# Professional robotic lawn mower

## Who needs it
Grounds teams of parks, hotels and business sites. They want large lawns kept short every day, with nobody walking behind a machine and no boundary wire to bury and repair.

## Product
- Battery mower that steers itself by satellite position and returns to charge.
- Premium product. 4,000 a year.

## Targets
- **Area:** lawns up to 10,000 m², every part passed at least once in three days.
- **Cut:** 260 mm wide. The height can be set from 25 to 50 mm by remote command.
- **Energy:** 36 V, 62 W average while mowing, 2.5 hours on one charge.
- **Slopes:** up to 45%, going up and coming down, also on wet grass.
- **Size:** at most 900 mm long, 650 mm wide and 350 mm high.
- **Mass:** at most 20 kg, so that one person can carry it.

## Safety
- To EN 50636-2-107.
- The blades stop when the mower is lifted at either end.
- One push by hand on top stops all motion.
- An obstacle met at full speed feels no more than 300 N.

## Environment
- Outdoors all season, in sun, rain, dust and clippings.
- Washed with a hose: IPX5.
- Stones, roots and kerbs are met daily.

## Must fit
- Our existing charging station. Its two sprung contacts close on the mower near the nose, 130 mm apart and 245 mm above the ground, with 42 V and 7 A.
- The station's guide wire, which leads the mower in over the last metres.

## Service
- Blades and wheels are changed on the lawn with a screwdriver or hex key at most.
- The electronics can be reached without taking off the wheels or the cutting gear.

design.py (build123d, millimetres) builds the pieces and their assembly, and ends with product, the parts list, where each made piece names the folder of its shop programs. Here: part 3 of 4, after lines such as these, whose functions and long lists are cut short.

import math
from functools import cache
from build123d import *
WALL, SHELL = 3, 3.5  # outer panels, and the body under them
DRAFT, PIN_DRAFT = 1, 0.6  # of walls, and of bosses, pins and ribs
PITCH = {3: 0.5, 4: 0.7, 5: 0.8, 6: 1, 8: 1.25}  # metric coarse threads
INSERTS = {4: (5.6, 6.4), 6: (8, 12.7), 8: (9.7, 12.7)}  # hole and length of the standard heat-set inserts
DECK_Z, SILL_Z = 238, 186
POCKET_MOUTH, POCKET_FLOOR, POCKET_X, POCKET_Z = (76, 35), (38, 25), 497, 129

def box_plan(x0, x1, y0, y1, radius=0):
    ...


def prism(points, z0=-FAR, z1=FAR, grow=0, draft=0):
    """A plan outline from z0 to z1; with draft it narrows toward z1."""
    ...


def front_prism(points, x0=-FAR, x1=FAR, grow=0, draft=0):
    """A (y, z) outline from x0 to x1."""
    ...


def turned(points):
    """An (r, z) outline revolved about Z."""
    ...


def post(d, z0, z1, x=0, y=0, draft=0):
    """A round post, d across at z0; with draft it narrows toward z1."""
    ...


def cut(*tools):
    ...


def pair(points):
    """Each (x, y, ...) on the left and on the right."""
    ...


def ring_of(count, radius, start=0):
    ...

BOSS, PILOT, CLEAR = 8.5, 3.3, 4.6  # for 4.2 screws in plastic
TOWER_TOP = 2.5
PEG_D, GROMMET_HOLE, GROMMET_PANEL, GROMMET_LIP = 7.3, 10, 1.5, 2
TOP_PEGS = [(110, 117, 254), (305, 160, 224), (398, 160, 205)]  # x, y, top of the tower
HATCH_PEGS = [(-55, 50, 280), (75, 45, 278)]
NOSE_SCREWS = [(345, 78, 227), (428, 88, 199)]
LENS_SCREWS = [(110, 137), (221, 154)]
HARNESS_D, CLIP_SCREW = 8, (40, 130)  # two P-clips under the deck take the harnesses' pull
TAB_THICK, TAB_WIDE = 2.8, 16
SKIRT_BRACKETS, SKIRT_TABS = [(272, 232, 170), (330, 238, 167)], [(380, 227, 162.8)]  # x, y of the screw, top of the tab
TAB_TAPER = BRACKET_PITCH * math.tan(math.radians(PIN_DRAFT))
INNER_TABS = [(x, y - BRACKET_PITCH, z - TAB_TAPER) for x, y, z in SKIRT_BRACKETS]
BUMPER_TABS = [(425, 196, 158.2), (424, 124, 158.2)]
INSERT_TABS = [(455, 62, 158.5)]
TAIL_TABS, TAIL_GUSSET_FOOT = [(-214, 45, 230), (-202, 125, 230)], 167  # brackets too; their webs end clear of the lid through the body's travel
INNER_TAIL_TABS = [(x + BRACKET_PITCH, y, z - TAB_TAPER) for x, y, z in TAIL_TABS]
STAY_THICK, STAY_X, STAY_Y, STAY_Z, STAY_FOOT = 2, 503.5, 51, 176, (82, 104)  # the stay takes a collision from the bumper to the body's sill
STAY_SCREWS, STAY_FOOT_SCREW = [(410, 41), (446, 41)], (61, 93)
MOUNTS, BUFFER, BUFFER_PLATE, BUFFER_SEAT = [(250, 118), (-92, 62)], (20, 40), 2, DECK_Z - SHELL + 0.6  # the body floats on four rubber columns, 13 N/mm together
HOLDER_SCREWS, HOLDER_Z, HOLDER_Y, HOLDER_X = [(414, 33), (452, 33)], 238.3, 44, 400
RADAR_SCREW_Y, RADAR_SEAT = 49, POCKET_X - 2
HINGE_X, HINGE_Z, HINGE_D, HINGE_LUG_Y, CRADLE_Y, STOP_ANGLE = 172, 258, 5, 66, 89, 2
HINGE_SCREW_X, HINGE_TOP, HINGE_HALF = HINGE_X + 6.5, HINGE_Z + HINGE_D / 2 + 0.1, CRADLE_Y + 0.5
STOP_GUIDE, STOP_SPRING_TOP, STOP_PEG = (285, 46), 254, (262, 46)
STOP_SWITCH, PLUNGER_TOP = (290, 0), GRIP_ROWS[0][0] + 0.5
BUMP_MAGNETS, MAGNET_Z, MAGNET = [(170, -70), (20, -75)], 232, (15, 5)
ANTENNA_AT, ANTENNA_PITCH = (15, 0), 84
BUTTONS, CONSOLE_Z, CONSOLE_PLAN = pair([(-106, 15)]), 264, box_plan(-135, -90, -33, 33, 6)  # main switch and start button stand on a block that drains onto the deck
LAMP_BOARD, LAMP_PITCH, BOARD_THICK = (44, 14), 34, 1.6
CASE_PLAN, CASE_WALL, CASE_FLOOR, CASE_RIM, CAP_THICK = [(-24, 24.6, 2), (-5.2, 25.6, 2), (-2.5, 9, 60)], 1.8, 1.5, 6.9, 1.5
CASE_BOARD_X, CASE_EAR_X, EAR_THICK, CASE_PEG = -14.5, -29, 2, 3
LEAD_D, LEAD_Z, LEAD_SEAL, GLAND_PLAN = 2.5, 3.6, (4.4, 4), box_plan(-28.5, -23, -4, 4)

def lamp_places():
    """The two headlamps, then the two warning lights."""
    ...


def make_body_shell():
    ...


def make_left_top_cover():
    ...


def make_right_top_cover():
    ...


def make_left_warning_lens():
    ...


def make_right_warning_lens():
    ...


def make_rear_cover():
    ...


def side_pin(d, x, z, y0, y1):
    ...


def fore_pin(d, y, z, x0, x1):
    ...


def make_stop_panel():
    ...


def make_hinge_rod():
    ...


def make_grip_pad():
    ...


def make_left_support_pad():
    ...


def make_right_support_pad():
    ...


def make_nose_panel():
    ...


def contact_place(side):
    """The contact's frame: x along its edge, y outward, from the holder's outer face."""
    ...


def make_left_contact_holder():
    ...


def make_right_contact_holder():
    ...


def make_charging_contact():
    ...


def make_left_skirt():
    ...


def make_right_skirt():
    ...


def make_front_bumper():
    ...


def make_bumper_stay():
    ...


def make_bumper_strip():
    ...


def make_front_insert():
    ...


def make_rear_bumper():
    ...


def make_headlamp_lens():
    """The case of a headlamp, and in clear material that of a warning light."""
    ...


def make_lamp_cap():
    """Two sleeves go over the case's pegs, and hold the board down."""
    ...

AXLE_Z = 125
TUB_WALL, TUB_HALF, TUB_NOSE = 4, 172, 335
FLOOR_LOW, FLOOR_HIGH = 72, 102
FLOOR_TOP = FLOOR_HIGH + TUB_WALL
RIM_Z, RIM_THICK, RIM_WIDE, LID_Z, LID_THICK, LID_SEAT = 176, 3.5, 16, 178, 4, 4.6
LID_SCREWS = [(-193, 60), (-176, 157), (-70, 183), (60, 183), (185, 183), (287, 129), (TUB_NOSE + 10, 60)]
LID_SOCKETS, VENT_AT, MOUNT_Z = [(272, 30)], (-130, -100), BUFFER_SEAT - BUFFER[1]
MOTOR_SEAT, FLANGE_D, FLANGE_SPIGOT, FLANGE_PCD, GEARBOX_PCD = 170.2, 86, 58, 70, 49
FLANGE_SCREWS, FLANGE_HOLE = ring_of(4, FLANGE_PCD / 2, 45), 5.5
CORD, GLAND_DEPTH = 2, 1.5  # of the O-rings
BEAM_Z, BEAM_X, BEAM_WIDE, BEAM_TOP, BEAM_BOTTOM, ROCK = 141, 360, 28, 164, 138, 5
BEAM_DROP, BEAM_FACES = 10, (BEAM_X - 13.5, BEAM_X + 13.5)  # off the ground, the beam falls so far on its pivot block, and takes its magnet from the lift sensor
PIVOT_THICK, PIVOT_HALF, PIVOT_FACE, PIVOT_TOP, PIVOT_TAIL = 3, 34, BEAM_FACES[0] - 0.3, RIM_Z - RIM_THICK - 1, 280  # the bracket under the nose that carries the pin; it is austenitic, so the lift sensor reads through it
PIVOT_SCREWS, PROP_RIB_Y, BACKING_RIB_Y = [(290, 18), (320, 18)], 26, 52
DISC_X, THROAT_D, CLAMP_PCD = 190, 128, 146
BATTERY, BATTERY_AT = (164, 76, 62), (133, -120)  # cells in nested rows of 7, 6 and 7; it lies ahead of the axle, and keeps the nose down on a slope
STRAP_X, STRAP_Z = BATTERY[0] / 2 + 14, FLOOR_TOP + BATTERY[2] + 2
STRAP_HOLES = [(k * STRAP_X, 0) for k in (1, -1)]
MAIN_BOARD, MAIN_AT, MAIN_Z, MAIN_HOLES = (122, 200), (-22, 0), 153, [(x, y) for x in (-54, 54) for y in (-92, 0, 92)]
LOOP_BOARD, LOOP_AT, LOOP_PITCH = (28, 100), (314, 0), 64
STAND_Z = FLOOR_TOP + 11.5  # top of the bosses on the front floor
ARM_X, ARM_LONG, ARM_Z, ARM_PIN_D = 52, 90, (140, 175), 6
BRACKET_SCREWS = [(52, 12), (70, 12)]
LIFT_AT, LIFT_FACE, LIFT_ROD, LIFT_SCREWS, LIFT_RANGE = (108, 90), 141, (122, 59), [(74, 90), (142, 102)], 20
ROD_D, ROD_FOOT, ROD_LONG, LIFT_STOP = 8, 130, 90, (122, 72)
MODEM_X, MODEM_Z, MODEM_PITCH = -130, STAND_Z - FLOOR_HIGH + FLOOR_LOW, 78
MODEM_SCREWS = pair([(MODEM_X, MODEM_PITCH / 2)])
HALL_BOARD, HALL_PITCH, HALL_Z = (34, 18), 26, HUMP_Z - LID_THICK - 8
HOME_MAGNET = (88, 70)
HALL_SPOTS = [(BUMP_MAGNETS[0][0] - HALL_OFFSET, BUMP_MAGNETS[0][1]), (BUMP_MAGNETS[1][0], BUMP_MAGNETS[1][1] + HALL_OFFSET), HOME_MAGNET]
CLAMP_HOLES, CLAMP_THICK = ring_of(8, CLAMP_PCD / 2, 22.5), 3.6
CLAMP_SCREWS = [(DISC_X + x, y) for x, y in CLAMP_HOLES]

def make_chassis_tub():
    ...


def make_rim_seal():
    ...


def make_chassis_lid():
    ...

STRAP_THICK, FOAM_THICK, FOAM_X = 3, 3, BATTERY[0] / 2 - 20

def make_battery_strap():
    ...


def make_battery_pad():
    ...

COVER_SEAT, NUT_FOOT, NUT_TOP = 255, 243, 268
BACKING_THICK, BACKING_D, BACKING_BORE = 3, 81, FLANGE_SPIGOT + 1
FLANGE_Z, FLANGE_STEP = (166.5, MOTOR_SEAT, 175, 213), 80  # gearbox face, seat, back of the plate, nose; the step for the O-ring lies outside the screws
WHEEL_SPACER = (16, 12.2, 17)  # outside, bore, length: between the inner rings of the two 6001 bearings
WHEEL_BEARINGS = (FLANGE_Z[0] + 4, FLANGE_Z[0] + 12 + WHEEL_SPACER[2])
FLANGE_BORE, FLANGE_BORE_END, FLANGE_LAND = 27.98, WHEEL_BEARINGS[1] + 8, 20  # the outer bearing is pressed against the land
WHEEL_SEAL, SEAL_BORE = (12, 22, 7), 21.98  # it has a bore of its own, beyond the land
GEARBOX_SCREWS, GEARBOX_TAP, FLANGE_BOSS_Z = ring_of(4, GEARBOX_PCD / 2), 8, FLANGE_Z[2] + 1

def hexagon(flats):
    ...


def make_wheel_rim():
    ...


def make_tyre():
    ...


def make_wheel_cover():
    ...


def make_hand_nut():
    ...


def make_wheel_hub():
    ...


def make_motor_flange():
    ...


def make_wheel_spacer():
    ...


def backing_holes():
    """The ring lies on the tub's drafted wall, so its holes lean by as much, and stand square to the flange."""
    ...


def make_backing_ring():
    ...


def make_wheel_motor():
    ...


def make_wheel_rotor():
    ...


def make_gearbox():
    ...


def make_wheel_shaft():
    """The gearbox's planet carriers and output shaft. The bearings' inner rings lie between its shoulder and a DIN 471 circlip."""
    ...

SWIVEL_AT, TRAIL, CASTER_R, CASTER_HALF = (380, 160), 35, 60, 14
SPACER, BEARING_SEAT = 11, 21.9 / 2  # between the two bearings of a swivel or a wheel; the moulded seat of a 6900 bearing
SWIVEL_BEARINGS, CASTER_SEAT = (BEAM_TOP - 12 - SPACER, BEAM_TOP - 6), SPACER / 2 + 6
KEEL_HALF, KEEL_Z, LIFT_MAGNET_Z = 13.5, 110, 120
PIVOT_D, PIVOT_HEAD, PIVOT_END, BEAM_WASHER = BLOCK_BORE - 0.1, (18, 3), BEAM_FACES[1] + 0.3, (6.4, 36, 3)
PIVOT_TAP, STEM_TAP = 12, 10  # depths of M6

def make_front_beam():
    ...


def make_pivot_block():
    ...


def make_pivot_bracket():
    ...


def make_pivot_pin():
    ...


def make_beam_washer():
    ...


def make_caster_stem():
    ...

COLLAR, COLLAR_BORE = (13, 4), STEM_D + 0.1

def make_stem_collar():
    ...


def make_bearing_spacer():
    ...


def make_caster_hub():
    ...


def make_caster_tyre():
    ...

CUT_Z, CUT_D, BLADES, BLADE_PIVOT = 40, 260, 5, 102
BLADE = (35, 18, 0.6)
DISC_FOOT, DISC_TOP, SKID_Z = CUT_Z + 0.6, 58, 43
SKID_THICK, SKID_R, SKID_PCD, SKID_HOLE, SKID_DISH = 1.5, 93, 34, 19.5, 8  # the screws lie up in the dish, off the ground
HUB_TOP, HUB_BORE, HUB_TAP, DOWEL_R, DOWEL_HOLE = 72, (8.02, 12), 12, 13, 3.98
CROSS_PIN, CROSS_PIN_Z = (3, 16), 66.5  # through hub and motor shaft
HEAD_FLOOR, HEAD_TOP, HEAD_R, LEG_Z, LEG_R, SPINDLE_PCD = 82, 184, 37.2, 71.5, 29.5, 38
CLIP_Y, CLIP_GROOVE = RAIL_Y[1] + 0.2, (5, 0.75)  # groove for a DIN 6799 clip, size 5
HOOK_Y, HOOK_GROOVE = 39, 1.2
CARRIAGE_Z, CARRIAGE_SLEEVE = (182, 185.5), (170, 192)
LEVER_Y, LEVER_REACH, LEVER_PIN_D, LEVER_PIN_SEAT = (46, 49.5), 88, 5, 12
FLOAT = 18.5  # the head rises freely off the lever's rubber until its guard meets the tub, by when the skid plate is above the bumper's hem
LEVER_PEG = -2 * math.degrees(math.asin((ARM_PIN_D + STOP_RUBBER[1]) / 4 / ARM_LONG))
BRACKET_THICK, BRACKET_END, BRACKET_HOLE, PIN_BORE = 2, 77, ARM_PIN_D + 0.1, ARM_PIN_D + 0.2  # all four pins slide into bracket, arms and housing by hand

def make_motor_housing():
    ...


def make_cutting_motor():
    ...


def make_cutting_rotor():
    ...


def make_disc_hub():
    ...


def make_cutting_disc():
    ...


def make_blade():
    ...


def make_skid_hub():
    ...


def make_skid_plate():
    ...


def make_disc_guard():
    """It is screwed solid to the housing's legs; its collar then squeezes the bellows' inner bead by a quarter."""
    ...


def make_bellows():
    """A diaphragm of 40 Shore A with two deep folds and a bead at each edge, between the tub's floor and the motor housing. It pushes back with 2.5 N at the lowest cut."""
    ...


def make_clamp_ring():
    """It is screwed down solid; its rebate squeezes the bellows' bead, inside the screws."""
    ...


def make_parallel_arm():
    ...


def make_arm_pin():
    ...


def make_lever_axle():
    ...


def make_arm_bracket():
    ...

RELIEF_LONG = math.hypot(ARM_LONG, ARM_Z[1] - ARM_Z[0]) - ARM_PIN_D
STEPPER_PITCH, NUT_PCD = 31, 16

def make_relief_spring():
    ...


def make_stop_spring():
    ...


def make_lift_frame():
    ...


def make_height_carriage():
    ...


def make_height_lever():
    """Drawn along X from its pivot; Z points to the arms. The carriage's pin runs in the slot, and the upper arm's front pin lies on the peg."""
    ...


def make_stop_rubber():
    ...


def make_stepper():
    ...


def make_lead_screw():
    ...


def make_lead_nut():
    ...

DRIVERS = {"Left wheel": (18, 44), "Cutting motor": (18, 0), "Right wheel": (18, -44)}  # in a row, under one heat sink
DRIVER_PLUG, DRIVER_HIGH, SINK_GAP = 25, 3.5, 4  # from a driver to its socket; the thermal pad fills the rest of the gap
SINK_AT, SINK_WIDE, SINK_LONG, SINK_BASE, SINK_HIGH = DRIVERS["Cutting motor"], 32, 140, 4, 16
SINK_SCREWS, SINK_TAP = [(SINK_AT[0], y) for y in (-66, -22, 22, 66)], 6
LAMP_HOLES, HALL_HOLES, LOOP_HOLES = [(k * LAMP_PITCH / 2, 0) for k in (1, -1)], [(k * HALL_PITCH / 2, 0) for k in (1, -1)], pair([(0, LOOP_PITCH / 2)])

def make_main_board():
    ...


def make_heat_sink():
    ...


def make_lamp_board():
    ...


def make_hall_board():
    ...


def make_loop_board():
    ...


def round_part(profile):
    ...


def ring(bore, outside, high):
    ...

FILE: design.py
def screw(d, length, head, high, socket=0, domed=True):
    """With a socket, a machine screw; without, a pointed one with a cross recess."""
    tip = (d / 2 - 0.1 * d, 0.1 * d) if socket else (0.1 * d, 0.8 * d)
    crown = [(head / 2, 0.45 * high), (0.32 * head, high)] if domed else [(head / 2, high)]
    with BuildPart() as p:
        add(turned([(0, -length), (tip[0], -length), (d / 2, tip[1] - length), (d / 2, 0), (head / 2, 0), *crown, (0, high)]))
        cut(*([prism(hexagon(socket), 0.4 * high, high + 1)] if socket else [Rot(0, 0, a) * prism(box_plan(-0.26 * head, 0.26 * head, -0.06 * head, 0.06 * head), 0.4 * high, high + 1) for a in (0, 90)]))
    return p.part


def nut(d, flats, high, collar=0):
    with BuildPart() as p:
        add([prism(hexagon(flats), 0, high), post(flats - 1, 0, high + collar)])
        Hole(d / 2)
    return p.part


def make_e_clip():
    with BuildPart() as p:
        add(ring(5, 11, 0.7))
        cut(prism([(0, -2.05), (8, -2.6), (8, 2.6), (0, 2.05)]))
    return p.part


def make_battery():
    long, wide, high = BATTERY
    with BuildPart() as p:
        Box(long, wide, high, align=(Align.CENTER, Align.CENTER, Align.MIN))
        fillet(p.edges(), 4)
    return p.part


def make_radar():
    w, h = POCKET_FLOOR
    with BuildPart() as p:
        add(front_prism(box_plan(-32, 32, -20, 18, 4), RADAR_SEAT - 18, RADAR_SEAT - 0.1))
        add(front_prism(box_plan(-RADAR_SCREW_Y - 6, RADAR_SCREW_Y + 6, -6, 6, 4), RADAR_SEAT - 3, RADAR_SEAT))
        add(front_prism(box_plan(-w / 2, w / 2, -h / 2, h / 2, 3), RADAR_SEAT - 1, POCKET_X + 1, -0.5))
        cut(*(fore_pin(CLEAR, s * RADAR_SCREW_Y, 0, 480, 500) for s in (1, -1)))
    return p.part


def eared(body, pitch):
    """A sealed module on a base with two screw ears."""
    with BuildPart() as p:
        add([body, prism(box_plan(-pitch / 2 - 6, pitch / 2 + 6, -6, 6, 4), 0, 3)])
        cut(*(post(CLEAR, -1, 4, s * pitch / 2) for s in (1, -1)))
    return p.part


def make_antenna():
    return eared(turned([(0, 0), (36, 0), (35, 24, 10), (0, 26)]), ANTENNA_PITCH)


def make_modem():
    return eared(prism(box_plan(-32, 32, -24, 24, 4), 0, 18), MODEM_PITCH)


def panel_part(hole, head, high, depth):
    """A sealed switch or vent whose head lies on z = 0."""
    return round_part([(0, high), (head / 2 - 1, high), (head / 2, high - 1), (head / 2, 0), (hole / 2, 0), (hole / 2, -depth), (0, -depth)])


PLUG_Z, PLUG_ARM = 21, 29  # where the lead leaves an angled plug


def make_lid_socket():
    with BuildPart() as p:
        add(turned([(0, -15), (8, -15), (8, 0), (10, 0), (10, 3), (6, 3), (6, -5), (0, -5)]))
        cut(prism(box_plan(-1.05, 1.05, 0, 7.1), -5, 3))  # keyway
    return p.part


def make_lid_plug():
    with BuildPart() as p:
        add([turned([(0, -5), (5.95, -5), (5.95, 3), (8, 3), (8, PLUG_Z + 7.5, 3), (0, PLUG_Z + 7.5)]), side_pin(12, 0, PLUG_Z, 0, PLUG_ARM), prism(box_plan(-1, 1, 0, 7), -5, 3)])
    return p.part


def make_stop_switch():
    return round_part([(2.55, 4), (7, 4), (8, 3), (8, 0), (6, 0), (6, -22), (0, -22), (0, -6), (2.55, -6)])


def o_ring(bore):
    with BuildPart() as p:
        Torus((bore + CORD) / 2, CORD / 2)
    return p.part


def insert(d):
    """A heat-set insert, drawn at the root of its knurl."""
    hole, long = INSERTS[d]
    return round_part(box_plan(d / 2, hole / 2 + 0.04, -long, 0))


def slab(wide, long, high):
    with BuildPart() as p:
        Box(wide, long, high, align=(Align.CENTER, Align.CENTER, Align.MIN))
    return p.part

def make_spring_pin():
    d, long = CROSS_PIN
    with BuildPart() as p:
        add(turned([(d / 2 - 0.6, -long / 2), (d / 2 - 0.2, -long / 2), (d / 2, 0.6 - long / 2), (d / 2, long / 2 - 0.6), (d / 2 - 0.2, long / 2), (d / 2 - 0.6, long / 2)]))
        cut(prism(box_plan(0, d, -0.2, 0.2)))
    return p.part


CIRCLIP_T, CIRCLIP_GROOVE = 1, 11.5  # DIN 471, size 12
CIRCLIP_LUG, CIRCLIP_B, CIRCLIP_HOLE, CIRCLIP_WIDE, CIRCLIP_GAP = 3.3, 1.8, 1.7, 3.4, 3.3


def make_circlip():
    inner, across = CIRCLIP_GROOVE / 2, CIRCLIP_GAP / 2 + CIRCLIP_WIDE / 2
    down = math.sqrt((inner + CIRCLIP_LUG - CIRCLIP_HOLE) ** 2 - across**2)
    with BuildPart() as p:
        with BuildSketch() as flat:
            with Locations((0, 0.2 * CIRCLIP_B)):
                Circle(inner + 0.8 * CIRCLIP_B)  # off centre: the ring thins towards its lugs
            with Locations((-across, -0.6 * inner), (across, -0.6 * inner)):
                Rectangle(CIRCLIP_WIDE, inner + CIRCLIP_LUG, align=(Align.CENTER, Align.MAX))
            Circle(inner + CIRCLIP_LUG, mode=Mode.INTERSECT)
            Circle(inner, mode=Mode.SUBTRACT)
            Rectangle(CIRCLIP_GAP, inner + 2 * CIRCLIP_LUG, align=(Align.CENTER, Align.MAX), mode=Mode.SUBTRACT)
            fillet(flat.vertices(), 0.15 * CIRCLIP_B)
            with Locations((-across, -down), (across, -down)):
                Circle(CIRCLIP_HOLE / 2, mode=Mode.SUBTRACT)
        extrude(amount=CIRCLIP_T)
    return p.part


P_CLIP_NYLON_D = HARNESS_D  # diameter of the cable or bundle that it holds
P_CLIP_NYLON_W = 10  # width of the band
P_CLIP_NYLON_T = 1.2  # thickness of the band
P_CLIP_NYLON_BEND = 1  # inner radius of the upper leg's bend
P_CLIP_NYLON_HOLE = 4.4  # screw hole
P_CLIP_NYLON_HX = 12  # from the cable's axis to the screw
P_CLIP_NYLON_END = 17  # from the cable's axis to the legs' end


def make_p_clip_nylon_band():
    r, b = P_CLIP_NYLON_D / 2 + P_CLIP_NYLON_T / 2, P_CLIP_NYLON_BEND + P_CLIP_NYLON_T / 2  # to the middle of the band: the loop, the upper leg's bend
    zl, zu = r + P_CLIP_NYLON_T / 2, 1.5 * P_CLIP_NYLON_T + 0.2
    fall = math.asin((zl - zu - b) / (r + b))
    xb = (r + b) * math.cos(fall)
    deg = math.degrees(fall)
    with BuildPart() as band:
        with BuildLine(Plane.XZ) as path:
            Line((P_CLIP_NYLON_END, P_CLIP_NYLON_T / 2), (0, P_CLIP_NYLON_T / 2))
            CenterArc((0, zl), r, -90, -270 - deg)
            CenterArc((xb, zu + b), b, 180 - deg, 90 + deg)
            Line((xb, zu), (P_CLIP_NYLON_END, zu))
        with BuildSketch(Plane(origin=(P_CLIP_NYLON_END, 0, P_CLIP_NYLON_T / 2), x_dir=(0, 1, 0), z_dir=(-1, 0, 0))):
            Rectangle(P_CLIP_NYLON_W, P_CLIP_NYLON_T)
        sweep(path=path.line)
        with Locations((P_CLIP_NYLON_HX, 0)):
            Cylinder(P_CLIP_NYLON_HOLE / 2, 10, mode=Mode.SUBTRACT)
        fillet(band.edges().filter_by(Axis.Z).group_by(Axis.X)[-1], 0.4 * P_CLIP_NYLON_W)  # the legs' rounded ends
    return band.part


def buffer_parts():
    """Lower plate with its stud, rubber, and upper plate with its tapped bush."""
    r, high, t = BUFFER[0] / 2, BUFFER[1], BUFFER_PLATE
    return (round_part([(0, -18), (2.3, -18), (3, -17.3), (3, 0), (r - 0.3, 0), (r - 0.3, t), (0, t)]),
            round_part([(0, t), (r, t), (r, high - t), (4.7, high - t), (4.7, high - 7), (0, high - 7)]),
            round_part([(0, high - 7), (4.7, high - 7), (4.7, high - t), (r - 0.3, high - t), (r - 0.3, high), (3, high), (3, high - 6), (0, high - 6)]))


# ---------------------------------------------------------------- assembly
def scene(x, y, z):
    """From the mower's frame to the scene's."""
    return [round(y, 3), round(-x, 3), round(z, 3)]


def on(x, y, z, way=(0, 0, 1), x_dir=None):
    return Plane((x, y, z), x_dir=x_dir, z_dir=way).location


def named(piece, *numbers):
    return [f"{piece}-{n}" for n in numbers]


def span(piece, first, last):
    return named(piece, *range(first, last + 1))


def made(material, finish, **more):
    return {"material": material, "finish": finish, **more}


def unit(name, material, finish, grams, **more):
    return {"bought": name, "material": material, "finish": finish, "grams": grams, **more}


def tapped(d, pitch, spots, z0, z1, male=False):
    return [{"male": male, "d": d, "pitch": pitch, "from": [round(x, 3), round(y, 3), z0], "to": [round(x, 3), round(y, 3), z1]} for x, y in spots]


if __name__ == "__main__":
    SIDES, UP, DOWN, AHEAD, ASTERN = (1, -1), (0, 0, 1), (0, 0, -1), (1, 0, 0), (-1, 0, 0)
    here = Location()
    axles = [on(0, 0, AXLE_Z, (0, s, 0), (-s, 0, 0)) for s in SIDES]
    swivels = [Pos(x, y) for x, y in pair([SWIVEL_AT])]
    casters = [s * on(-TRAIL, 0, CASTER_R, (0, 1, 0), AHEAD) for s in swivels]
    head, lift, bay, flip = Pos(DISC_X, 0), Pos(*LIFT_AT), Pos(*BATTERY_AT), Rot(180, 0, 0)
    blades = [head * Rot(0, 0, k * 360 / BLADES) * Pos(BLADE_PIVOT, 0) for k in range(BLADES)]
    pins = [on(x, 0, z, (0, 1, 0), AHEAD) for z in ARM_Z for x in (ARM_X, ARM_X + ARM_LONG)]
    tab_seats = [(x, y, z - TAB_THICK) for x, y, z in SKIRT_BRACKETS + SKIRT_TABS + BUMPER_TABS + INSERT_TABS + TAIL_TABS] + [(x, y, z - TAB_THICK + 2 * TAB_TAPER) for x, y, z in INNER_TABS + INNER_TAIL_TABS]
    slope = Vector(ARM_LONG, 0, ARM_Z[0] - ARM_Z[1]).normalized()
    hooks = [Vector(ARM_X, -HOOK_Y, ARM_Z[1]) + slope * (ARM_PIN_D / 2 + t) for t in (0, RELIEF_LONG)]
    lever = on(ARM_X, LEVER_Y[0], ARM_Z[1], (0, -1, 0), AHEAD)
    lamps, main_board = lamp_places(), Pos(*MAIN_AT, MAIN_Z)
    clips = [Location((x, y, DECK_Z - SHELL), 0 if y > 0 else 180) * flip for x, y in pair([CLIP_SCREW])]
    halls = [Pos(x, y, HALL_Z) * flip for x, y in HALL_SPOTS]
    tub_side = TUB_HALF - TUB_WALL - (RIM_Z - AXLE_Z) * math.tan(math.radians(DRAFT))  # inside, at the axle
    lid_top, clip_legs = LID_Z + LID_THICK, 2 * P_CLIP_NYLON_T + 0.2

    tapping, long_tapping, small, p_clip = screw(4.2, 13, 8, 3.4), screw(4.2, 16, 8, 3.4), screw(2.9, 9.5, 5.5, 2.4), make_p_clip_nylon_band()
    m3, m3_short, m4, m5, m6 = screw(3, 10, 5.5, 3, 2.5, False), screw(3, 6, 5.5, 3, 2.5, False), screw(4, 10, 7.6, 2.2, 2.5), screw(5, 16, 9.5, 2.75, 3), screw(6, 10, 10.5, 3.3, 4)
    washer, wide_washer, cap_washer, clip_washer = ring(6.4, 12, 1.6), ring(4.3, 12, 1), ring(6.4, 18, 1.6), ring(4.3, 9, 0.8)
    inner_6001, outer_6001, inner_6900, outer_6900 = ring(12, 17.1, 8), ring(17.2, 28, 8), ring(10, 13.8, 6), ring(13.9, 22, 6)
    grommet = round_part([(3.5, GROMMET_LIP), (7, GROMMET_LIP), (7, 0), (5, 0), (5, -GROMMET_PANEL), (6.1, -GROMMET_PANEL), (4.8, -GROMMET_PANEL - GROMMET_LIP), (3.5, -GROMMET_PANEL - GROMMET_LIP)])
    blade_screw = round_part([(0, -7.2), (2, -7.2), (2, -1.2), (2.5, -1.2), (2.5, 0), (5, 0), (5, 1.2), (3.5, 2.6), (0, 2.6)])
    magnet, dowel = round_part(box_plan(0, MAGNET[0] / 2, 0, MAGNET[1])), round_part([(0, 0), (2, 0), (2, 10), (0, 10)])
    wheel_insert, tower_insert, blade_insert = insert(8), insert(6), insert(4)
    motor, rotor, gearbox, shaft = make_wheel_motor(), make_wheel_rotor(), make_gearbox(), make_wheel_shaft()
    flange, backing_ring, rim, tyre, cover, hand_nut, hub = make_motor_flange(), make_backing_ring(), make_wheel_rim(), make_tyre(), make_wheel_cover(), make_hand_nut(), make_wheel_hub()
    stem, collar, spacer, caster_hub, caster_tyre = make_caster_stem(), make_stem_collar(), make_bearing_spacer(), make_caster_hub(), make_caster_tyre()
    arm, arm_pin, clip, blade, foam = make_parallel_arm(), make_arm_pin(), make_e_clip(), make_blade(), make_battery_pad()
    (buffer_foot, buffer_rubber, buffer_top), lid_socket, lid_plug, flange_ring, bonded_seal = buffer_parts(), make_lid_socket(), make_lid_plug(), o_ring(FLANGE_STEP), ring(4.2, 7, 1)
    lamp_board, hall_board, lamp_case, lamp_cap, contact = make_lamp_board(), make_hall_board(), make_headlamp_lens(), make_lamp_cap(), make_charging_contact()
    wheel_spacer, circlip, flange_seal, lead_seal = make_wheel_spacer(), make_circlip(), ring(5.7, 9, 1), ring(LEAD_D, LEAD_SEAL[0] + 0.5, LEAD_SEAL[1])
    driver, thermal_pad, sink_spacer = slab(11, 15.9, DRIVER_HIGH), slab(10, 15, SINK_GAP - DRIVER_HIGH + 0.1), ring(3.2, 6, SINK_GAP)
    stop_spring, wheel_seal, locknut, switch_nut = make_stop_spring(), ring(*WHEEL_SEAL), nut(16, 20, 3), nut(16, 19, 3)

    assembly = Compound(children=[
        here * make_chassis_tub(),  # Chassis tub-1
        Pos(0, 0, RIM_Z - 0.5) * make_rim_seal(),  # Rim seal-1
        here * make_chassis_lid(),  # Chassis lid-1
        *[Pos(x, y, LID_Z + LID_SEAT) * tapping for x, y in pair(LID_SCREWS)],  # Lid screw
        Pos(*pair(LID_SOCKETS)[0], lid_top) * lid_socket,  # Charge socket-1
        Pos(*pair(LID_SOCKETS)[0], lid_top) * lid_plug,  # Charge plug-1
        Location((*pair(LID_SOCKETS)[1], lid_top), 180) * lid_socket,  # Body socket-1
        Location((*pair(LID_SOCKETS)[1], lid_top), 180) * lid_plug,  # Body plug-1
        *[Pos(x, y, LID_Z - 3) * locknut for x, y in pair(LID_SOCKETS)],  # Socket nut
        Pos(*VENT_AT, lid_top) * panel_part(12, 17, 6, 10),  # Vent membrane-1
        Pos(*VENT_AT, LID_Z - 4) * nut(12, 17, 4),  # Vent nut-1
        *[Pos(x, y, MOUNT_Z) * tower_insert for x, y in pair(MOUNTS)],  # Tower insert
        *[Pos(x, y, MOUNT_Z) * buffer_foot for x, y in pair(MOUNTS)],  # Buffer foot
        *[Pos(x, y, MOUNT_Z) * buffer_rubber for x, y in pair(MOUNTS)],  # Buffer rubber
        *[Pos(x, y, MOUNT_Z) * buffer_top for x, y in pair(MOUNTS)],  # Buffer top
        *[Pos(x, y, DECK_Z) * cap_washer for x, y in pair(MOUNTS)],  # Body washer
        *[Pos(x, y, DECK_Z + 1.6) * m6 for x, y in pair(MOUNTS)],  # Body screw
        bay * Pos(0, 0, FLOOR_TOP) * make_battery(),  # Battery-1
        *[bay * Location((s * FOAM_X, 0, STRAP_Z - FOAM_THICK), 90) * foam for s in SIDES],  # Battery pad
        bay * Pos(0, 0, STRAP_Z) * make_battery_strap(),  # Battery strap-1
        *[bay * Pos(x, y, STRAP_Z + STRAP_THICK) * tapping for x, y in STRAP_HOLES],  # Strap screw
        main_board * make_main_board(),  # Main board-1
        *[main_board * Pos(x, y, BOARD_THICK) * driver for x, y in DRIVERS.values()],  # Motor driver
        *[main_board * Pos(x, y, BOARD_THICK + DRIVER_HIGH - 0.05) * thermal_pad for x, y in DRIVERS.values()],  # Thermal pad
        *[main_board * Pos(x, y, BOARD_THICK) * sink_spacer for x, y in SINK_SCREWS],  # Sink spacer
        main_board * Pos(*SINK_AT, BOARD_THICK + SINK_GAP) * make_heat_sink(),  # Heat sink-1
        *[main_board * Pos(x, y) * flip * m3 for x, y in SINK_SCREWS],  # Sink screw
        *[Pos(MAIN_AT[0] + x, y, MAIN_Z + BOARD_THICK) * small for x, y in MAIN_HOLES],  # Board screw
        Pos(*LOOP_AT, STAND_Z) * make_loop_board(),  # Loop board-1
        *[Pos(LOOP_AT[0], y, STAND_Z + BOARD_THICK) * small for _, y in LOOP_HOLES],  # Board screw
        *[at * hall_board for at in halls],  # Hall board
        *[at * Pos(x, y, BOARD_THICK) * small for at in halls for x, y in HALL_HOLES],  # Sensor screw
        Location((MODEM_X, 0, MODEM_Z), 90) * make_modem(),  # Modem-1
        *[Pos(x, y, MODEM_Z + 3) * tapping for x, y in MODEM_SCREWS],  # Modem screw
        *[at * motor for at in axles],  # Wheel motor
        *[at * rotor for at in axles],  # Wheel motor rotor
        *[at * gearbox for at in axles],  # Gearbox
        *[at * shaft for at in axles],  # Wheel shaft
        *[at * flange for at in axles],  # Motor flange
        *[at * Pos(0, 0, MOTOR_SEAT + GLAND_DEPTH / 2) * flange_ring for at in axles],  # Flange O-ring
        *[at * Pos(0, 0, tub_side) * Rot(DRAFT, 0, 0) * Pos(0, 0, -BACKING_THICK) * backing_ring for at in axles],  # Backing ring
        *[at * Pos(0, 0, z) * inner_6001 for at in axles for z in WHEEL_BEARINGS],  # Wheel bearing inner
        *[at * Pos(0, 0, z) * outer_6001 for at in axles for z in WHEEL_BEARINGS],  # Wheel bearing outer
        *[at * Pos(0, 0, WHEEL_BEARINGS[1] - WHEEL_SPACER[2]) * wheel_spacer for at in axles],  # Wheel spacer
        *[at * Pos(0, 0, FLANGE_BORE_END + 0.05) * circlip for at in axles],  # Wheel circlip
        *[at * Pos(0, 0, FLANGE_Z[3] - WHEEL_SEAL[2]) * wheel_seal for at in axles],  # Wheel seal
        *[at * Pos(x, y, FLANGE_Z[0] - 4) * flip * m3 for at in axles for x, y in GEARBOX_SCREWS],  # Gearbox screw
        *[at * Pos(x, y, FLANGE_BOSS_Z) * flange_seal for at in axles for x, y in FLANGE_SCREWS],  # Flange seal
        *[at * Pos(x, y, FLANGE_BOSS_Z + 1) * m5 for at in axles for x, y in FLANGE_SCREWS],  # Flange screw
        *[at * hub for at in axles],  # Wheel hub
        *[at * rim for at in axles],  # Wheel rim
        *[at * tyre for at in axles],  # Tyre
        *[at * cover for at in axles],  # Wheel cover
        *[at * hand_nut for at in axles],  # Hand nut
        *[at * Pos(0, 0, NUT_FOOT) * flip * wheel_insert for at in axles],  # Hand nut insert
        here * make_pivot_bracket(),  # Pivot bracket-1
        *[Pos(x, y, FLOOR_HIGH - PIVOT_THICK) * flip * tapping for x, y in pair(PIVOT_SCREWS)],  # Pivot screw
        on(0, 0, BEAM_Z, AHEAD) * make_pivot_pin(),  # Pivot pin-1
        on(0, 0, BEAM_Z, AHEAD, UP) * make_pivot_block(),  # Pivot block-1
        here * make_front_beam(),  # Front beam-1
        on(BEAM_FACES[0] + 0.3, 0, LIFT_MAGNET_Z, AHEAD) * magnet,  # Lift magnet-1
        on(PIVOT_END, 0, BEAM_Z, AHEAD) * make_beam_washer(),  # Beam washer-1
        on(PIVOT_END + BEAM_WASHER[2], 0, BEAM_Z, AHEAD) * screw(6, 12, 10.5, 3.3, 4),  # Beam screw-1
        *[at * stem for at in swivels],  # Caster stem
        *[place * collar for at, wheel in zip(swivels, casters) for place in (at * Pos(0, 0, SWIVEL_BEARINGS[0] - COLLAR[1]), wheel * Pos(0, 0, CASTER_SEAT))],  # Stem collar
        *[place * spacer for at, wheel in zip(swivels, casters) for place in (at * Pos(0, 0, SWIVEL_BEARINGS[1] - SPACER), wheel * Pos(0, 0, -SPACER / 2))],  # Bearing spacer
        *[at * Pos(0, 0, z) * inner_6900 for at in swivels for z in SWIVEL_BEARINGS],  # Bearing inner
        *[at * Pos(0, 0, z) * outer_6900 for at in swivels for z in SWIVEL_BEARINGS],  # Bearing outer
        *[at * Pos(0, 0, z) * inner_6900 for at in casters for z in (SPACER / 2, -CASTER_SEAT)],  # Bearing inner
        *[at * Pos(0, 0, z) * outer_6900 for at in casters for z in (SPACER / 2, -CASTER_SEAT)],  # Bearing outer
        *[place * washer for at, wheel in zip(swivels, casters) for place in (at * Pos(0, 0, BEAM_TOP), wheel * flip * Pos(0, 0, CASTER_SEAT))],  # End washer
        *[place * Pos(0, 0, 1.6) * m6 for at, wheel in zip(swivels, casters) for place in (at * Pos(0, 0, BEAM_TOP), wheel * flip * Pos(0, 0, CASTER_SEAT))],  # End screw
        *[at * caster_hub for at in casters],  # Caster hub
        *[at * caster_tyre for at in casters],  # Caster tyre
        here * make_arm_bracket(),  # Arm bracket-1
        *[Pos(x, y, STAND_Z + BRACKET_THICK) * tapping for x, y in pair(BRACKET_SCREWS)],  # Bracket screw
        *[Pos(ARM_X, 0, z) * arm for z in ARM_Z],  # Parallel arm
        *[at * arm_pin for at in (pins[0] * flip, pins[1] * flip, pins[3])],  # Arm pin
        pins[2] * make_lever_axle(),  # Lever axle-1
        *[at * Pos(0, 0, s * (CLIP_Y + 0.375) - 0.35) * Rot(0, 0, 90) * clip for at in pins for s in SIDES],  # E-clip
        pins[2] * Pos(0, 0, LEVER_Y[1] + 0.225) * Rot(0, 0, 90) * clip,  # E-clip-9
        on(*hooks[0], slope) * make_relief_spring(),  # Relief spring-1
        lever * make_height_lever(),  # Height lever-1
        lever * Rot(0, 0, LEVER_PEG) * Pos(ARM_LONG, 0, 1.5) * make_stop_rubber(),  # Stop rubber-1
        head * make_motor_housing(),  # Motor housing-1
        head * make_cutting_motor(),  # Cutting motor-1
        head * make_cutting_rotor(),  # Cutting motor rotor-1
        *[head * Pos(x, y, HEAD_FLOOR) * flip * bonded_seal for x, y in ring_of(4, SPINDLE_PCD / 2, 45)],  # Screw seal
        *[head * Pos(x, y, HEAD_FLOOR - 1) * flip * m4 for x, y in ring_of(4, SPINDLE_PCD / 2, 45)],  # Motor screw
        head * Pos(0, 0, HEAD_FLOOR - 8.2) * ring(8, 22, 7),  # Spindle seal-1
        head * make_bellows(),  # Bellows-1
        head * Pos(0, 0, FLOOR_TOP) * make_clamp_ring(),  # Clamp ring-1
        *[Pos(x, y, FLOOR_TOP + CLAMP_THICK) * small for x, y in CLAMP_SCREWS],  # Ring screw
        head * make_disc_guard(),  # Disc guard-1
        *[head * Pos(x, y, LEG_Z - 2.5) * flip * tapping for x, y in ring_of(4, LEG_R)],  # Guard screw
        head * make_disc_hub(),  # Disc hub-1
        head * on(0, 0, CROSS_PIN_Z, (0, 1, 0), AHEAD) * make_spring_pin(),  # Hub pin-1
        *[head * Pos(x, y, DISC_TOP - 5) * dowel for x, y in ring_of(2, DOWEL_R)],  # Drive pin
        head * make_cutting_disc(),  # Cutting disc-1
        *[at * Pos(0, 0, DISC_FOOT) * flip * blade_insert for at in blades],  # Blade insert
        *[at * Pos(0, 0, CUT_Z - BLADE[2]) * blade for at in blades],  # Blade
        *[at * Pos(0, 0, DISC_FOOT - 1.2) * flip * blade_screw for at in blades],  # Blade screw
        head * Pos(0, 0, DISC_TOP - 5) * ring(10.5, 20, 2),  # Disc washer-1
        head * Pos(0, 0, SKID_Z + 6) * collar,  # Disc spacer-1
        head * Pos(0, 0, SKID_Z) * inner_6900,  # Bearing inner-9
        head * Pos(0, 0, SKID_Z) * outer_6900,  # Bearing outer-9
        head * make_skid_hub(),  # Skid hub-1
        head * make_skid_plate(),  # Skid plate-1
        *[head * Pos(x, y, SKID_Z - SKID_THICK) * flip * small for x, y in ring_of(3, SKID_PCD / 2)],  # Skid screw
        head * Pos(0, 0, SKID_Z) * flip * washer,  # End washer-5
        head * Pos(0, 0, SKID_Z - 1.6) * flip * screw(6, 12, 10.5, 3.3, 4),  # Disc screw-1
        here * make_lift_frame(),  # Lift frame-1
        *[Pos(x, y, LIFT_FACE + 3) * tapping for x, y in LIFT_SCREWS],  # Lift screw
        lift * Pos(0, 0, LIFT_FACE) * make_stepper(),  # Height motor-1
        lift * Pos(0, 0, LIFT_FACE) * make_lead_screw(),  # Lead screw-1
        lift * Pos(0, 0, CARRIAGE_Z[0]) * make_lead_nut(),  # Lead nut-1
        *[lift * Pos(x, y, LIFT_FACE + 3) * m3_short for x, y in ring_of(4, STEPPER_PITCH / math.sqrt(2), 45)],  # Stepper screw
        *[lift * Pos(x, y, CARRIAGE_Z[1]) * screw(3, 8, 5.5, 3, 2.5, False) for x, y in ring_of(4, NUT_PCD / 2)],  # Nut screw
        Pos(*LIFT_ROD, ROD_FOOT) * round_part(box_plan(0, ROD_D / 2, 0, ROD_LONG)),  # Guide rod-1
        here * make_height_carriage(),  # Height carriage-1
        on(ARM_X + LEVER_REACH, LEVER_Y[0] + 0.3, ARM_Z[1], (0, 1, 0)) * round_part(box_plan(0, LEVER_PIN_D / 2, 0, 16)),  # Lever pin-1
        Pos(*HOME_MAGNET, CARRIAGE_Z[1]) * ring(3, 8, 3),  # Home magnet-1
        Pos(*HOME_MAGNET, CARRIAGE_Z[1] + 3) * small,  # Magnet screw-1
        here * make_body_shell(),  # Body shell-1
        *[Pos(x, y, MAGNET_Z) * magnet for x, y in BUMP_MAGNETS],  # Bump magnet
        here * make_left_support_pad(),  # Left support pad-1
        here * make_right_support_pad(),  # Right support pad-1
        here * make_left_skirt(),  # Left skirt-1
        here * make_right_skirt(),  # Right skirt-1
        here * make_front_bumper(),  # Front bumper-1
        here * make_bumper_strip(),  # Bumper strip-1
        here * make_front_insert(),  # Front insert-1
        here * make_rear_bumper(),  # Rear bumper-1
        *[Pos(seat) * flip * tapping for seat in pair(tab_seats)],  # Tab screw
        here * make_bumper_stay(),  # Bumper stay-1
        *[on(STAY_X - STAY_THICK, s * STAY_FOOT_SCREW[0], STAY_FOOT_SCREW[1], ASTERN) * tapping for s in SIDES],  # Stay screw
        *[Pos(x, y, STAY_Z - STAY_THICK) * flip * tapping for x, y in pair(STAY_SCREWS)],  # Stay screw
        Pos(0, 0, POCKET_Z) * make_radar(),  # Radar-1
        *[on(RADAR_SEAT - 3, s * RADAR_SCREW_Y, POCKET_Z, ASTERN) * tapping for s in SIDES],  # Radar screw
        here * make_nose_panel(),  # Nose panel-1
        *[Pos(x, y, z - TOWER_TOP) * flip * tapping for x, y, z in pair(NOSE_SCREWS)],  # Nose screw
        here * make_left_contact_holder(),  # Left contact holder-1
        here * make_right_contact_holder(),  # Right contact holder-1
        *[contact_place(s) * contact for s in SIDES],  # Charging contact
        *[Pos(x, y, HOLDER_Z) * flip * small for x, y in pair(HOLDER_SCREWS)],  # Holder screw
        *[at * lamp_case for at in lamps[:2]],  # Headlamp lens
        *[at * lamp_case for at in lamps[2:]],  # Warning case
        *[at * Location((CASE_BOARD_X, 0, CASE_FLOOR), -90) * lamp_board for at in lamps],  # Lamp board
        *[at * on(GLAND_PLAN[0][0], 0, LEAD_Z, AHEAD) * lead_seal for at in lamps],  # Lead seal
        *[at * lamp_cap for at in lamps],  # Lamp cap
        *[at * Pos(x, y) * flip * small for at in lamps[:2] for x, y in pair([(CASE_EAR_X, LAMP_PITCH / 2)])],  # Lamp screw
        *[at * Pos(x, y, EAR_THICK) * small for at in lamps[2:] for x, y in pair([(CASE_EAR_X, LAMP_PITCH / 2)])],  # Lamp screw
        here * make_left_warning_lens(),  # Left warning lens-1
        here * make_right_warning_lens(),  # Right warning lens-1
        *[Pos(x, y, DECK_Z - SHELL) * flip * tapping for x, y in pair(LENS_SCREWS)],  # Lens screw
        *[at * Rot(0, 0, 90) * Pos(-P_CLIP_NYLON_HX, 0) * p_clip for at in clips],  # P-clip
        *[at * Pos(0, 0, clip_legs) * clip_washer for at in clips],  # Clip washer
        *[at * Pos(0, 0, clip_legs + 0.8) * long_tapping for at in clips],  # Clip screw
        Pos(*ANTENNA_AT, DECK_Z + 10) * Rot(0, 0, 90) * make_antenna(),  # Satellite antenna-1
        *[Pos(ANTENNA_AT[0], s * ANTENNA_PITCH / 2, DECK_Z + 13) * tapping for s in SIDES],  # Antenna screw
        Pos(*BUTTONS[0], CONSOLE_Z) * panel_part(16, 20, 4, 24),  # Main switch-1
        Pos(*BUTTONS[1], CONSOLE_Z) * panel_part(16, 20, 4, 20),  # Start button-1
        *[Pos(x, y, CONSOLE_Z - WALL - 3) * switch_nut for x, y in BUTTONS],  # Switch nut
        here * make_stop_panel(),  # Stop panel-1
        here * make_grip_pad(),  # Grip pad-1
        on(HINGE_X, 0, HINGE_Z, (0, 1, 0)) * make_hinge_rod(),  # Hinge rod-1
        *[Pos(HINGE_SCREW_X, s * CRADLE_Y, HINGE_TOP) * wide_washer for s in SIDES],  # Hinge washer
        *[Pos(HINGE_SCREW_X, s * CRADLE_Y, HINGE_TOP + 1) * tapping for s in SIDES],  # Hinge screw
        Pos(*STOP_SWITCH, DECK_Z) * make_stop_switch(),  # Stop switch-1
        Pos(*STOP_SWITCH, PLUNGER_TOP) * round_part([(0, 0), (2, 0), (2.5, -0.5), (2.5, -13.5), (0, -13.5)]),  # Stop plunger-1
        Pos(*STOP_SWITCH, DECK_Z - SHELL - 2.5) * nut(12, 14, 2.5),  # Stop switch nut-1
        *[Pos(x, y, DECK_Z) * stop_spring for x, y in pair([STOP_GUIDE])],  # Stop spring
        *[Pos(x, y, DECK_Z - SHELL) * flip * wide_washer for x, y in pair([STOP_GUIDE])],  # Stop washer
        *[Pos(x, y, DECK_Z - SHELL - 1) * flip * tapping for x, y in pair([STOP_GUIDE])],  # Stop screw

        *[Pos(x, y, z) * grommet for x, y, z in pair(TOP_PEGS + HATCH_PEGS)],  # Grommet
        here * make_left_top_cover(),  # Left top cover-1
        here * make_right_top_cover(),  # Right top cover-1
        here * make_rear_cover(),  # Rear cover-1
    ])
    assembly.location = Rot(0, 0, -90)

    GREY, ORANGE, BLACK, RUBBER = "#5c5d5f plastic", "#ff6410 plastic", "#202123 plastic", "#1b1b1c rubber"
    GEARMOTOR = "brushless motor 36 V 40 W, 6750 rpm, 0.055 N m, Hall sensors, with three-stage planetary gearbox size 42, 150:1, 15 N m, and spring-applied brake 0.05 N m, 12 V 3 W"
    CUTTER = "brushless motor 57 mm, 36 V 40 W, 2500 rpm, with two ball bearings and Hall sensors"
    STEPPER = "lead screw stepper motor NEMA 17 x 34, 12 V 0.4 A, Tr8 x 2, 75 long, nut with four M3 holes"
    RUBBER_BUFFER = "rubber buffer mount 20 x 40 M6, stud 18 mm and tapped hole"
    PLUNGER_SWITCH = "sealed plunger switch 12 mm, IP67, two break contacts 24 V 1 A, opens after 2 of 5 mm, 3 N"
    LOCKED = " with locking patch"
    pieces = {
        **{n: made("ASA", GREY) for n in ("Body shell", "Left skirt", "Right skirt", "Front bumper", "Front insert", "Rear bumper", "Nose panel", "Rear cover", "Left contact holder", "Right contact holder")},
        **{n: made("ASA", ORANGE) for n in ("Left top cover", "Right top cover", "Stop panel")},
        **{n: made("rubber EPDM", RUBBER) for n in ("Left support pad", "Right support pad", "Grip pad", "Bellows", "Stop rubber")},
        **{n: made("TPE", RUBBER) for n in ("Bumper strip", "Tyre", "Caster tyre")},
        **{n: made("PC", "#77787a plastic") for n in ("Left warning lens", "Right warning lens")},
        **{n: made("PC-ABS", BLACK) for n in ("Chassis tub", "Chassis lid")},
        **{n: made("PA6-GF30", BLACK) for n in ("Front beam", "Motor housing", "Parallel arm", "Lift frame", "Cutting disc", "Skid hub", "Clamp ring")},
        **{n: made("PP-GF30", BLACK) for n in ("Wheel rim", "Caster hub")},
        **{n: made("FR4", "green") for n in ("Main board", "Loop board", "Hall board", "Lamp board")},
        **{n: made("galvanised steel DX51D", "zinc steel") for n in ("Battery strap", "Arm bracket", "Bumper stay")},
        **{n: made("stainless steel 304", "stainless steel") for n in ("Stem collar", "Bearing spacer", "Disc spacer", "Wheel spacer", "Stop spring", "Relief spring", "Hinge rod", "Pivot bracket", "Beam washer")},
        **{n: made("stainless steel 303", "stainless steel") for n in ("Arm pin", "Lever axle")},
        "Headlamp lens": made("PC", "#18191b plastic"),
        **{n: made("PC", "clear") for n in ("Warning case", "Lamp cap")},
        "Backing ring": made("galvanised steel DX51D", "zinc steel", threads=[
            {"male": False, "d": 5, "pitch": PITCH[5], **{end: [round(v, 3) for v in (at * Pos(0, 0, z)).position] for end, z in (("from", 0), ("to", -BACKING_THICK))}} for at in backing_holes()]),
        "Heat sink": made("aluminium 6063-T6", "black anodised aluminium", threads=tapped(3, PITCH[3], [(0, y) for _, y in SINK_SCREWS], 0, SINK_TAP)),
        "Wheel cover": made("ASA", "#666769 plastic"),
        "Hand nut": made("PA6-GF30", "#3a3b3d plastic"),
        "Disc guard": made("PP", BLACK),
        **{n: made("acetal (POM)", "white plastic") for n in ("Height carriage", "Height lever", "Pivot block")},
        **{n: made("foam", "black foam") for n in ("Battery pad", "Rim seal")},
        "Charging contact": made("phosphor bronze", "bronze"),
        "Wheel hub": made("aluminium 6063-T6", "aluminium"),
        "Skid plate": made("aluminium 5052-H32", "aluminium"),
        "Blade": made("steel C45", "steel"),
        "Motor flange": made("aluminium A380", "aluminium", threads=tapped(3, PITCH[3], GEARBOX_SCREWS, FLANGE_Z[0], FLANGE_Z[0] + GEARBOX_TAP)),
        "Disc hub": made("aluminium 6061-T6", "aluminium"),
        "Pivot pin": made("stainless steel 304", "stainless steel", threads=tapped(6, 1, [(0, 0)], PIVOT_END, PIVOT_END - PIVOT_TAP)),
        "Caster stem": made("stainless steel 304", "stainless steel"),
    }
    for name, piece in pieces.items():
        piece["folder"] = name.lower().replace(" ", "_")
    pieces["Warning case"]["folder"], pieces["Disc spacer"]["folder"] = "headlamp_lens", "stem_collar"
    pieces["Bellows"]["flexible"] = True
    pieces |= {
        **{n + " screw": {"bought": "TAPPING 4.2x13"} for n in ("Lid", "Pivot", "Stay", "Strap", "Modem", "Bracket", "Guard", "Lift", "Tab", "Radar", "Nose", "Lens", "Antenna", "Hinge", "Stop")},
        **{n + " screw": {"bought": "TAPPING 2.9x9.5"} for n in ("Board", "Ring", "Holder", "Lamp", "Sensor", "Skid", "Magnet")},
        **{n + " screw": {"bought": size + LOCKED} for n, size in {
            "Gearbox": "ISO4762 M3x10", "Sink": "ISO4762 M3x10", "Stepper": "ISO4762 M3x6", "Nut": "ISO4762 M3x8", "Motor": "ISO7380 M4x10", "Flange": "ISO7380 M5x16",
            "End": "ISO7380 M6x10", "Body": "ISO7380 M6x10", "Disc": "ISO7380 M6x12", "Beam": "ISO7380 M6x12"}.items()},
        "Body washer": unit("large washer ISO 7093 M6, 6.4 x 18 x 1.6", "stainless steel 304", "stainless steel", 2.8),
        **{n + " washer": unit("large washer ISO 7093 M4, 4.3 x 12 x 1", "stainless steel 304", "stainless steel", 0.8) for n in ("Hinge", "Stop")},
        **{n: {"bought": size} for n, size in {
            "End washer": "ISO7089 M6", "Clip washer": "ISO7089 M4", "Disc washer": "ISO7089 M10", "Flange O-ring": "ORING 80x2",
            "Clip screw": "TAPPING 4.2x16", "Drive pin": "ISO2338 4x10", "Guide rod": "ISO2338 8x90", "E-clip": "DIN6799 5", "Bump magnet": "MAGNET 15x5", "Lift magnet": "MAGNET 15x5",
            "Bearing inner": "BEARING 6900-2RS", "Bearing outer": "BEARING 6900-2RS",
            "Wheel bearing inner": "BEARING 6001-2RS", "Wheel bearing outer": "BEARING 6001-2RS"}.items()},
        **{n + " insert": unit(f"knurled heat-set insert M{d} x {INSERTS[d][1]}, for a hole of {INSERTS[d][0]}" + patch, "brass", "brass", grams, threads=tapped(d, PITCH[d], [(0, 0)], 0, -INSERTS[d][1]))
           for n, d, grams, patch in (("Blade", 4, 0.7, ""), ("Tower", 6, 2.6, ""), ("Hand nut", 8, 2.9, "," + LOCKED))},
        "Motor driver": unit("DRV8432 motor driver chip, HSOP-36 with its slug up, 52 V 7 A", "plastic", "black plastic", 2),
        "Thermal pad": unit("self-adhesive silicone thermal pad 10 x 15 x 0.6, 3 W/mK", "silicone", "grey rubber", 0.25, flexible=True),
        "Sink spacer": unit("round spacer for M3, 3.2 x 6 x 4", "brass", "nickel", 0.7),
        "Hub pin": unit("slotted spring pin ISO 8752 3 x 16", "spring steel", "blackened steel", 0.53, flexible=True),
        "Wheel circlip": unit("shaft circlip DIN 471 12 x 1, groove 11.5 x 1.1", "spring steel", "blackened steel", 0.5, flexible=True),
        "Flange seal": unit("bonded seal M5, 5.7 x 9 x 1, steel with nitrile lip", "steel", "zinc steel", 0.25),
        "Lead seal": unit("ribbed silicone wire seal for a lead of 2.5 in a bore of 4.4", "silicone", "green rubber", 0.06, flexible=True),
        "Wheel motor": unit(GEARMOTOR, "steel", "black paint", 370),  # with the brake
        "Wheel motor rotor": unit(GEARMOTOR, "steel", "steel", 118),
        "Gearbox": unit(GEARMOTOR, "steel", "zinc steel", 300),
        "Wheel shaft": unit(GEARMOTOR, "steel", "steel", 240, threads=tapped(8, 1.25, [(0, 0)], 257, 235, True)),
        "Cutting motor": unit(CUTTER, "steel", "aluminium", 430, threads=tapped(4, 0.7, ring_of(4, SPINDLE_PCD / 2, 45), HEAD_FLOOR + 3, HEAD_FLOOR + 11)),
        "Cutting motor rotor": unit(CUTTER, "steel", "steel", 170),
        "Height motor": unit(STEPPER, "steel", "black paint", 214, threads=tapped(3, 0.5, ring_of(4, STEPPER_PITCH / math.sqrt(2), 45), 0, -4.5)),
        "Lead screw": unit(STEPPER, "stainless steel 304", "steel", 30, threads=tapped(8, 2, [(0, 0)], 3, 75, True)),
        "Lead nut": unit(STEPPER, "brass", "brass", 14, threads=tapped(8, 2, [(0, 0)], -3.5, 11.5) + tapped(3, 0.5, ring_of(4, NUT_PCD / 2), 0, -3.5)),
        "Battery": unit("lithium-ion battery pack 36 V 8 Ah, 10S2P 21700, with protection board, fuse and thermistor", "plastic", "blue plastic", 1600),
        "Radar": unit("sealed 60 GHz radar module, 12 V 1 W", "plastic", GREY, 60),
        "Satellite antenna": unit("sealed RTK satellite antenna with receiver, 12 V 1.5 W", "plastic", "white plastic", 130),
        "Modem": unit("LTE and Bluetooth modem with correction radio, 12 V 2 W", "plastic", "grey plastic", 70),
        "Start button": unit("sealed push button 16 mm with O-ring and status LED, 12 V", "plastic", "green plastic", 8, threads=tapped(16, 1, [(0, 0)], 0, -12, True)),
        "Main switch": unit("sealed latching switch 16 mm with O-ring, 48 V 3 A", "plastic", "red plastic", 10, threads=tapped(16, 1, [(0, 0)], 0, -12, True)),
        "Vent membrane": unit("PTFE pressure vent M12 x 1.5 with O-ring, high airflow, 4 l/min at 70 mbar", "plastic", "grey plastic", 2, threads=tapped(12, 1.5, [(0, 0)], 0, -10, True)),
        "Vent nut": unit("locknut M12 x 1.5", "PA6", "grey plastic", 0.7, threads=tapped(12, 1.5, [(0, 0)], 0, 4)),
        "Switch nut": unit("panel nut M16 x 1", "brass", "nickel", 2.8, threads=tapped(16, 1, [(0, 0)], 0, 3)),
        "Stop switch": unit(PLUNGER_SWITCH, "plastic", "black plastic", 7, threads=tapped(12, 1, [(0, 0)], 0, -12, True)),
        "Stop plunger": unit(PLUNGER_SWITCH, "plastic", "red plastic", 0.5),
        "Stop switch nut": unit("panel nut M12 x 1", "brass", "nickel", 1.2, threads=tapped(12, 1, [(0, 0)], 0, 2.5)),
        **{f"{n} {part}": unit(f"sealed push-pull connector, panel socket M16 x 1.5 with O-ring and angled plug, IP67, {poles}", "plastic", "black plastic", 12, **more)
           for n, poles in (("Charge", "2 poles, 63 V 16 A"), ("Body", "16 poles, 63 V 3 A")) for part, more in (("socket", {"threads": tapped(16, 1.5, [(0, 0)], 0, -15, True)}), ("plug", {}))},
        "Socket nut": unit("locknut M16 x 1.5", "brass", "nickel", 2.8, threads=tapped(16, 1.5, [(0, 0)], 0, 3)),
        "Buffer foot": unit(RUBBER_BUFFER, "zinc steel", "zinc steel", 8.6, threads=tapped(6, 1, [(0, 0)], 0, -18, True)),
        "Buffer rubber": unit(RUBBER_BUFFER, "rubber, 55 shore a", "black rubber", 13, flexible=True),
        "Buffer top": unit(RUBBER_BUFFER, "zinc steel", "zinc steel", 5.8, threads=tapped(6, 1, [(0, 0)], BUFFER[1], BUFFER[1] - 6)),
        "Home magnet": unit("ring magnet 8 x 3 x 3, magnetised along, neodymium", "neodymium magnet", "nickel", 1),
        "Lever pin": unit("grooved pin ISO 8740, 5 x 16", "stainless steel 303", "stainless steel", 2.4),
        "P-clip": unit("nylon P-clip 8 mm, 10 wide, M4, black", "pa6", "black plastic", 0.75, flexible=True),
        "Wheel seal": unit("double-lip shaft seal 12 / 22 / 7, NBR", "rubber", "black rubber", 4.1),
        "Spindle seal": unit("low-friction lip seal 8 / 22 / 7", "rubber", "black rubber", 4),
        "Screw seal": unit("bonded seal M4, 4.2 x 7 x 1, steel with nitrile lip", "steel", "zinc steel", 0.2),
        "Grommet": unit("push-in EPDM grommet, hole 10, bore 7, panel 1.5", "rubber", "black rubber", 0.5, flexible=True),
        "Blade screw": unit("mower blade shoulder screw M4 x 6, shoulder 5 x 1.2," + LOCKED, "steel", "zinc steel", 1.9, threads=tapped(4, 0.7, [(0, 0)], -1.2, -7.2, True)),
    }

    for name in ("Motor screw", "Flange screw", "End screw", "Body screw", "Disc screw", "Beam screw", "Hub pin"):  # outside the sealed chassis
        pieces[name]["finish"] = "zinc flake"

    CASES = span("Headlamp lens", 1, 2) + span("Warning case", 1, 2)
    HANDS, PINS = (("left", 1, 1), ("right", 2, -1)), ("Arm pin-1", "Arm pin-2", "Lever axle-1", "Arm pin-3")
    bodies = {
        "chassis": ["Chassis tub-1"],  # with the body, which gives 18 mm on its buffers, and the bellows, whose inner bead rides with the head
        "block": ["Pivot block-1"],
        "beam": ["Front beam-1", "Lift magnet-1", *span("Bearing outer", 1, 4)],
        "carriage": ["Height carriage-1", "Lever pin-1", "Lead nut-1", "Home magnet-1", "Magnet screw-1", *span("Nut screw", 1, 4)],
        "lead screw": ["Lead screw-1"],
        "lever": ["Height lever-1", "Stop rubber-1", "Lever axle-1", *named("E-clip", 5, 6, 9)],
        "lower arm": ["Parallel arm-1", *span("Arm pin", 1, 2), *span("E-clip", 1, 4)],
        "upper arm": ["Parallel arm-2", "Arm pin-3", *span("E-clip", 7, 8)],
        "head": ["Motor housing-1", "Cutting motor-1", "Spindle seal-1", "Disc guard-1", *span("Screw seal", 1, 4), *span("Motor screw", 1, 4), *span("Guard screw", 1, 4)],
        "disc": ["Cutting motor rotor-1", "Disc hub-1", "Hub pin-1", "Cutting disc-1", "Disc washer-1", "Disc spacer-1", "Bearing inner-9", "End washer-5", "Disc screw-1", *span("Drive pin", 1, 2), *span("Blade insert", 1, 5), *span("Blade screw", 1, 5)],
        "skid plate": ["Skid plate-1", "Skid hub-1", "Bearing outer-9", *span("Skid screw", 1, 3)],
        **{f"blade {k}": [f"Blade-{k}"] for k in range(1, BLADES + 1)},
        "stop panel": ["Stop panel-1", "Grip pad-1", "Hinge rod-1", *span("Stop washer", 1, 2), *span("Stop screw", 1, 2)],
        "stop plunger": ["Stop plunger-1"],
    }
    hinge = lambda name, base, moves, at, axis, **more: {"name": name, "type": "hinge", "on": base, "moves": moves, "at": scene(*at), "axis": scene(*axis), **more}
    joints = [
        hinge("beam", "chassis", "block", (BEAM_X, 0, BEAM_Z), AHEAD, range=[-ROCK, ROCK], holds_by="load", lifted=True),
        {"name": "wheel drop", "type": "slide", "on": "block", "moves": "beam", "at": scene(BEAM_X, 0, BEAM_Z), "axis": [0, 0, 1], "range": [-BEAM_DROP, 0], "holds_by": "load", "lifted": True},
        {"name": "cutting height", "type": "slide", "on": "chassis", "moves": "carriage", "at": scene(*LIFT_ROD, CARRIAGE_Z[0]), "axis": [0, 0, 1], "range": [-LIFT_RANGE, LIFT_RANGE], "after": {"float": 0}},
        hinge("lead screw", "chassis", "lead screw", (*LIFT_AT, LIFT_FACE), UP),
        hinge("lever", "chassis", "lever", (ARM_X, 0, ARM_Z[1]), (0, -1, 0)),
        hinge("float", "lever", "upper arm", (ARM_X, 0, ARM_Z[1]), (0, -1, 0), range=[0, FLOAT], after={"cutting height": 0}),
        hinge("head", "upper arm", "head", (ARM_X + ARM_LONG, 0, ARM_Z[1]), (0, -1, 0)),
        hinge("lower arm", "chassis", "lower arm", (ARM_X, 0, ARM_Z[0]), (0, -1, 0)),
        hinge("disc", "head", "disc", (DISC_X, 0, HUB_TOP), UP),
        hinge("skid plate", "disc", "skid plate", (DISC_X, 0, SKID_Z + 3), UP),
        *(hinge(f"blade {k + 1}", "disc", f"blade {k + 1}", (DISC_X + x, y, CUT_Z), UP) for k, (x, y) in enumerate(ring_of(BLADES, BLADE_PIVOT))),
        hinge("stop", "chassis", "stop panel", (HINGE_X, 0, HINGE_Z), (0, 1, 0), range=[0, STOP_ANGLE]),
        {"name": "stop switch", "type": "slide", "on": "chassis", "moves": "stop plunger", "at": scene(*STOP_SWITCH, DECK_Z), "axis": [0, 0, -1], "range": [0, 4.5]},
    ]
    joins = [
        *([p, "Battery strap-1", "glue"] for p in span("Battery pad", 1, 2)),
        *(j for k in (1, 2, 3) for j in ([f"Motor driver-{k}", "Main board-1", "solder"], [f"Thermal pad-{k}", f"Motor driver-{k}", "glue"])),
        *(j for k, case in enumerate(CASES, 1) for j in ([f"Lamp cap-{k}", case, "weld"], [f"Lead seal-{k}", case, "press"])),  # the caps are welded by ultrasound
        *([p, "Body shell-1", "snap"] for p in [*span("Grommet", 1, 10), "Left support pad-1", "Right support pad-1"]),
        *([g, c, "press"] for c, numbers in (("Left top cover-1", (1, 3, 5)), ("Right top cover-1", (2, 4, 6)), ("Rear cover-1", (7, 8, 9, 10))) for g in named("Grommet", *numbers)),
        ["Grip pad-1", "Stop panel-1", "snap"], ["Stop rubber-1", "Height lever-1", "press"], ["Lever axle-1", "Height lever-1", "press"], ["Bumper strip-1", "Front bumper-1", "snap"],
        ["Charging contact-1", "Left contact holder-1", "press"], ["Charging contact-2", "Right contact holder-1", "press"],
        ["Hinge rod-1", "Stop panel-1", "press"], ["Lever pin-1", "Height carriage-1", "press"], *([m, "Body shell-1", "glue"] for m in span("Bump magnet", 1, 2)),
        *([p, "Front beam-1", "press"] for p in span("Bearing outer", 1, 4)), ["Lift magnet-1", "Front beam-1", "glue"], ["Pivot pin-1", "Pivot bracket-1", "weld"],
        *([f"E-clip-{k + 1}", PINS[k // 2], "snap"] for k in range(8)), ["E-clip-9", "Lever axle-1", "snap"],
        ["Guide rod-1", "Lift frame-1", "press"], ["Spindle seal-1", "Motor housing-1", "press"], ["Bearing outer-9", "Skid hub-1", "press"],
        *([p, "Disc hub-1", "press"] for p in [*span("Drive pin", 1, 2), "Hub pin-1"]), ["Hub pin-1", "Cutting motor rotor-1", "press"],
        # the knurled inserts are melted in
        *([p, "Cutting disc-1", "press"] for p in span("Blade insert", 1, 5)), *([p, "Chassis lid-1", "press"] for p in span("Tower insert", 1, 4)),
        *([f"Hand nut insert-{k}", f"Hand nut-{k}", "press"] for k in (1, 2)),
    ]
    couples = [{"follows": "lead screw", "drive": "cutting height", "ratio": -180, "between": ["Lead screw-1", "Lead nut-1"], "unit": True}]
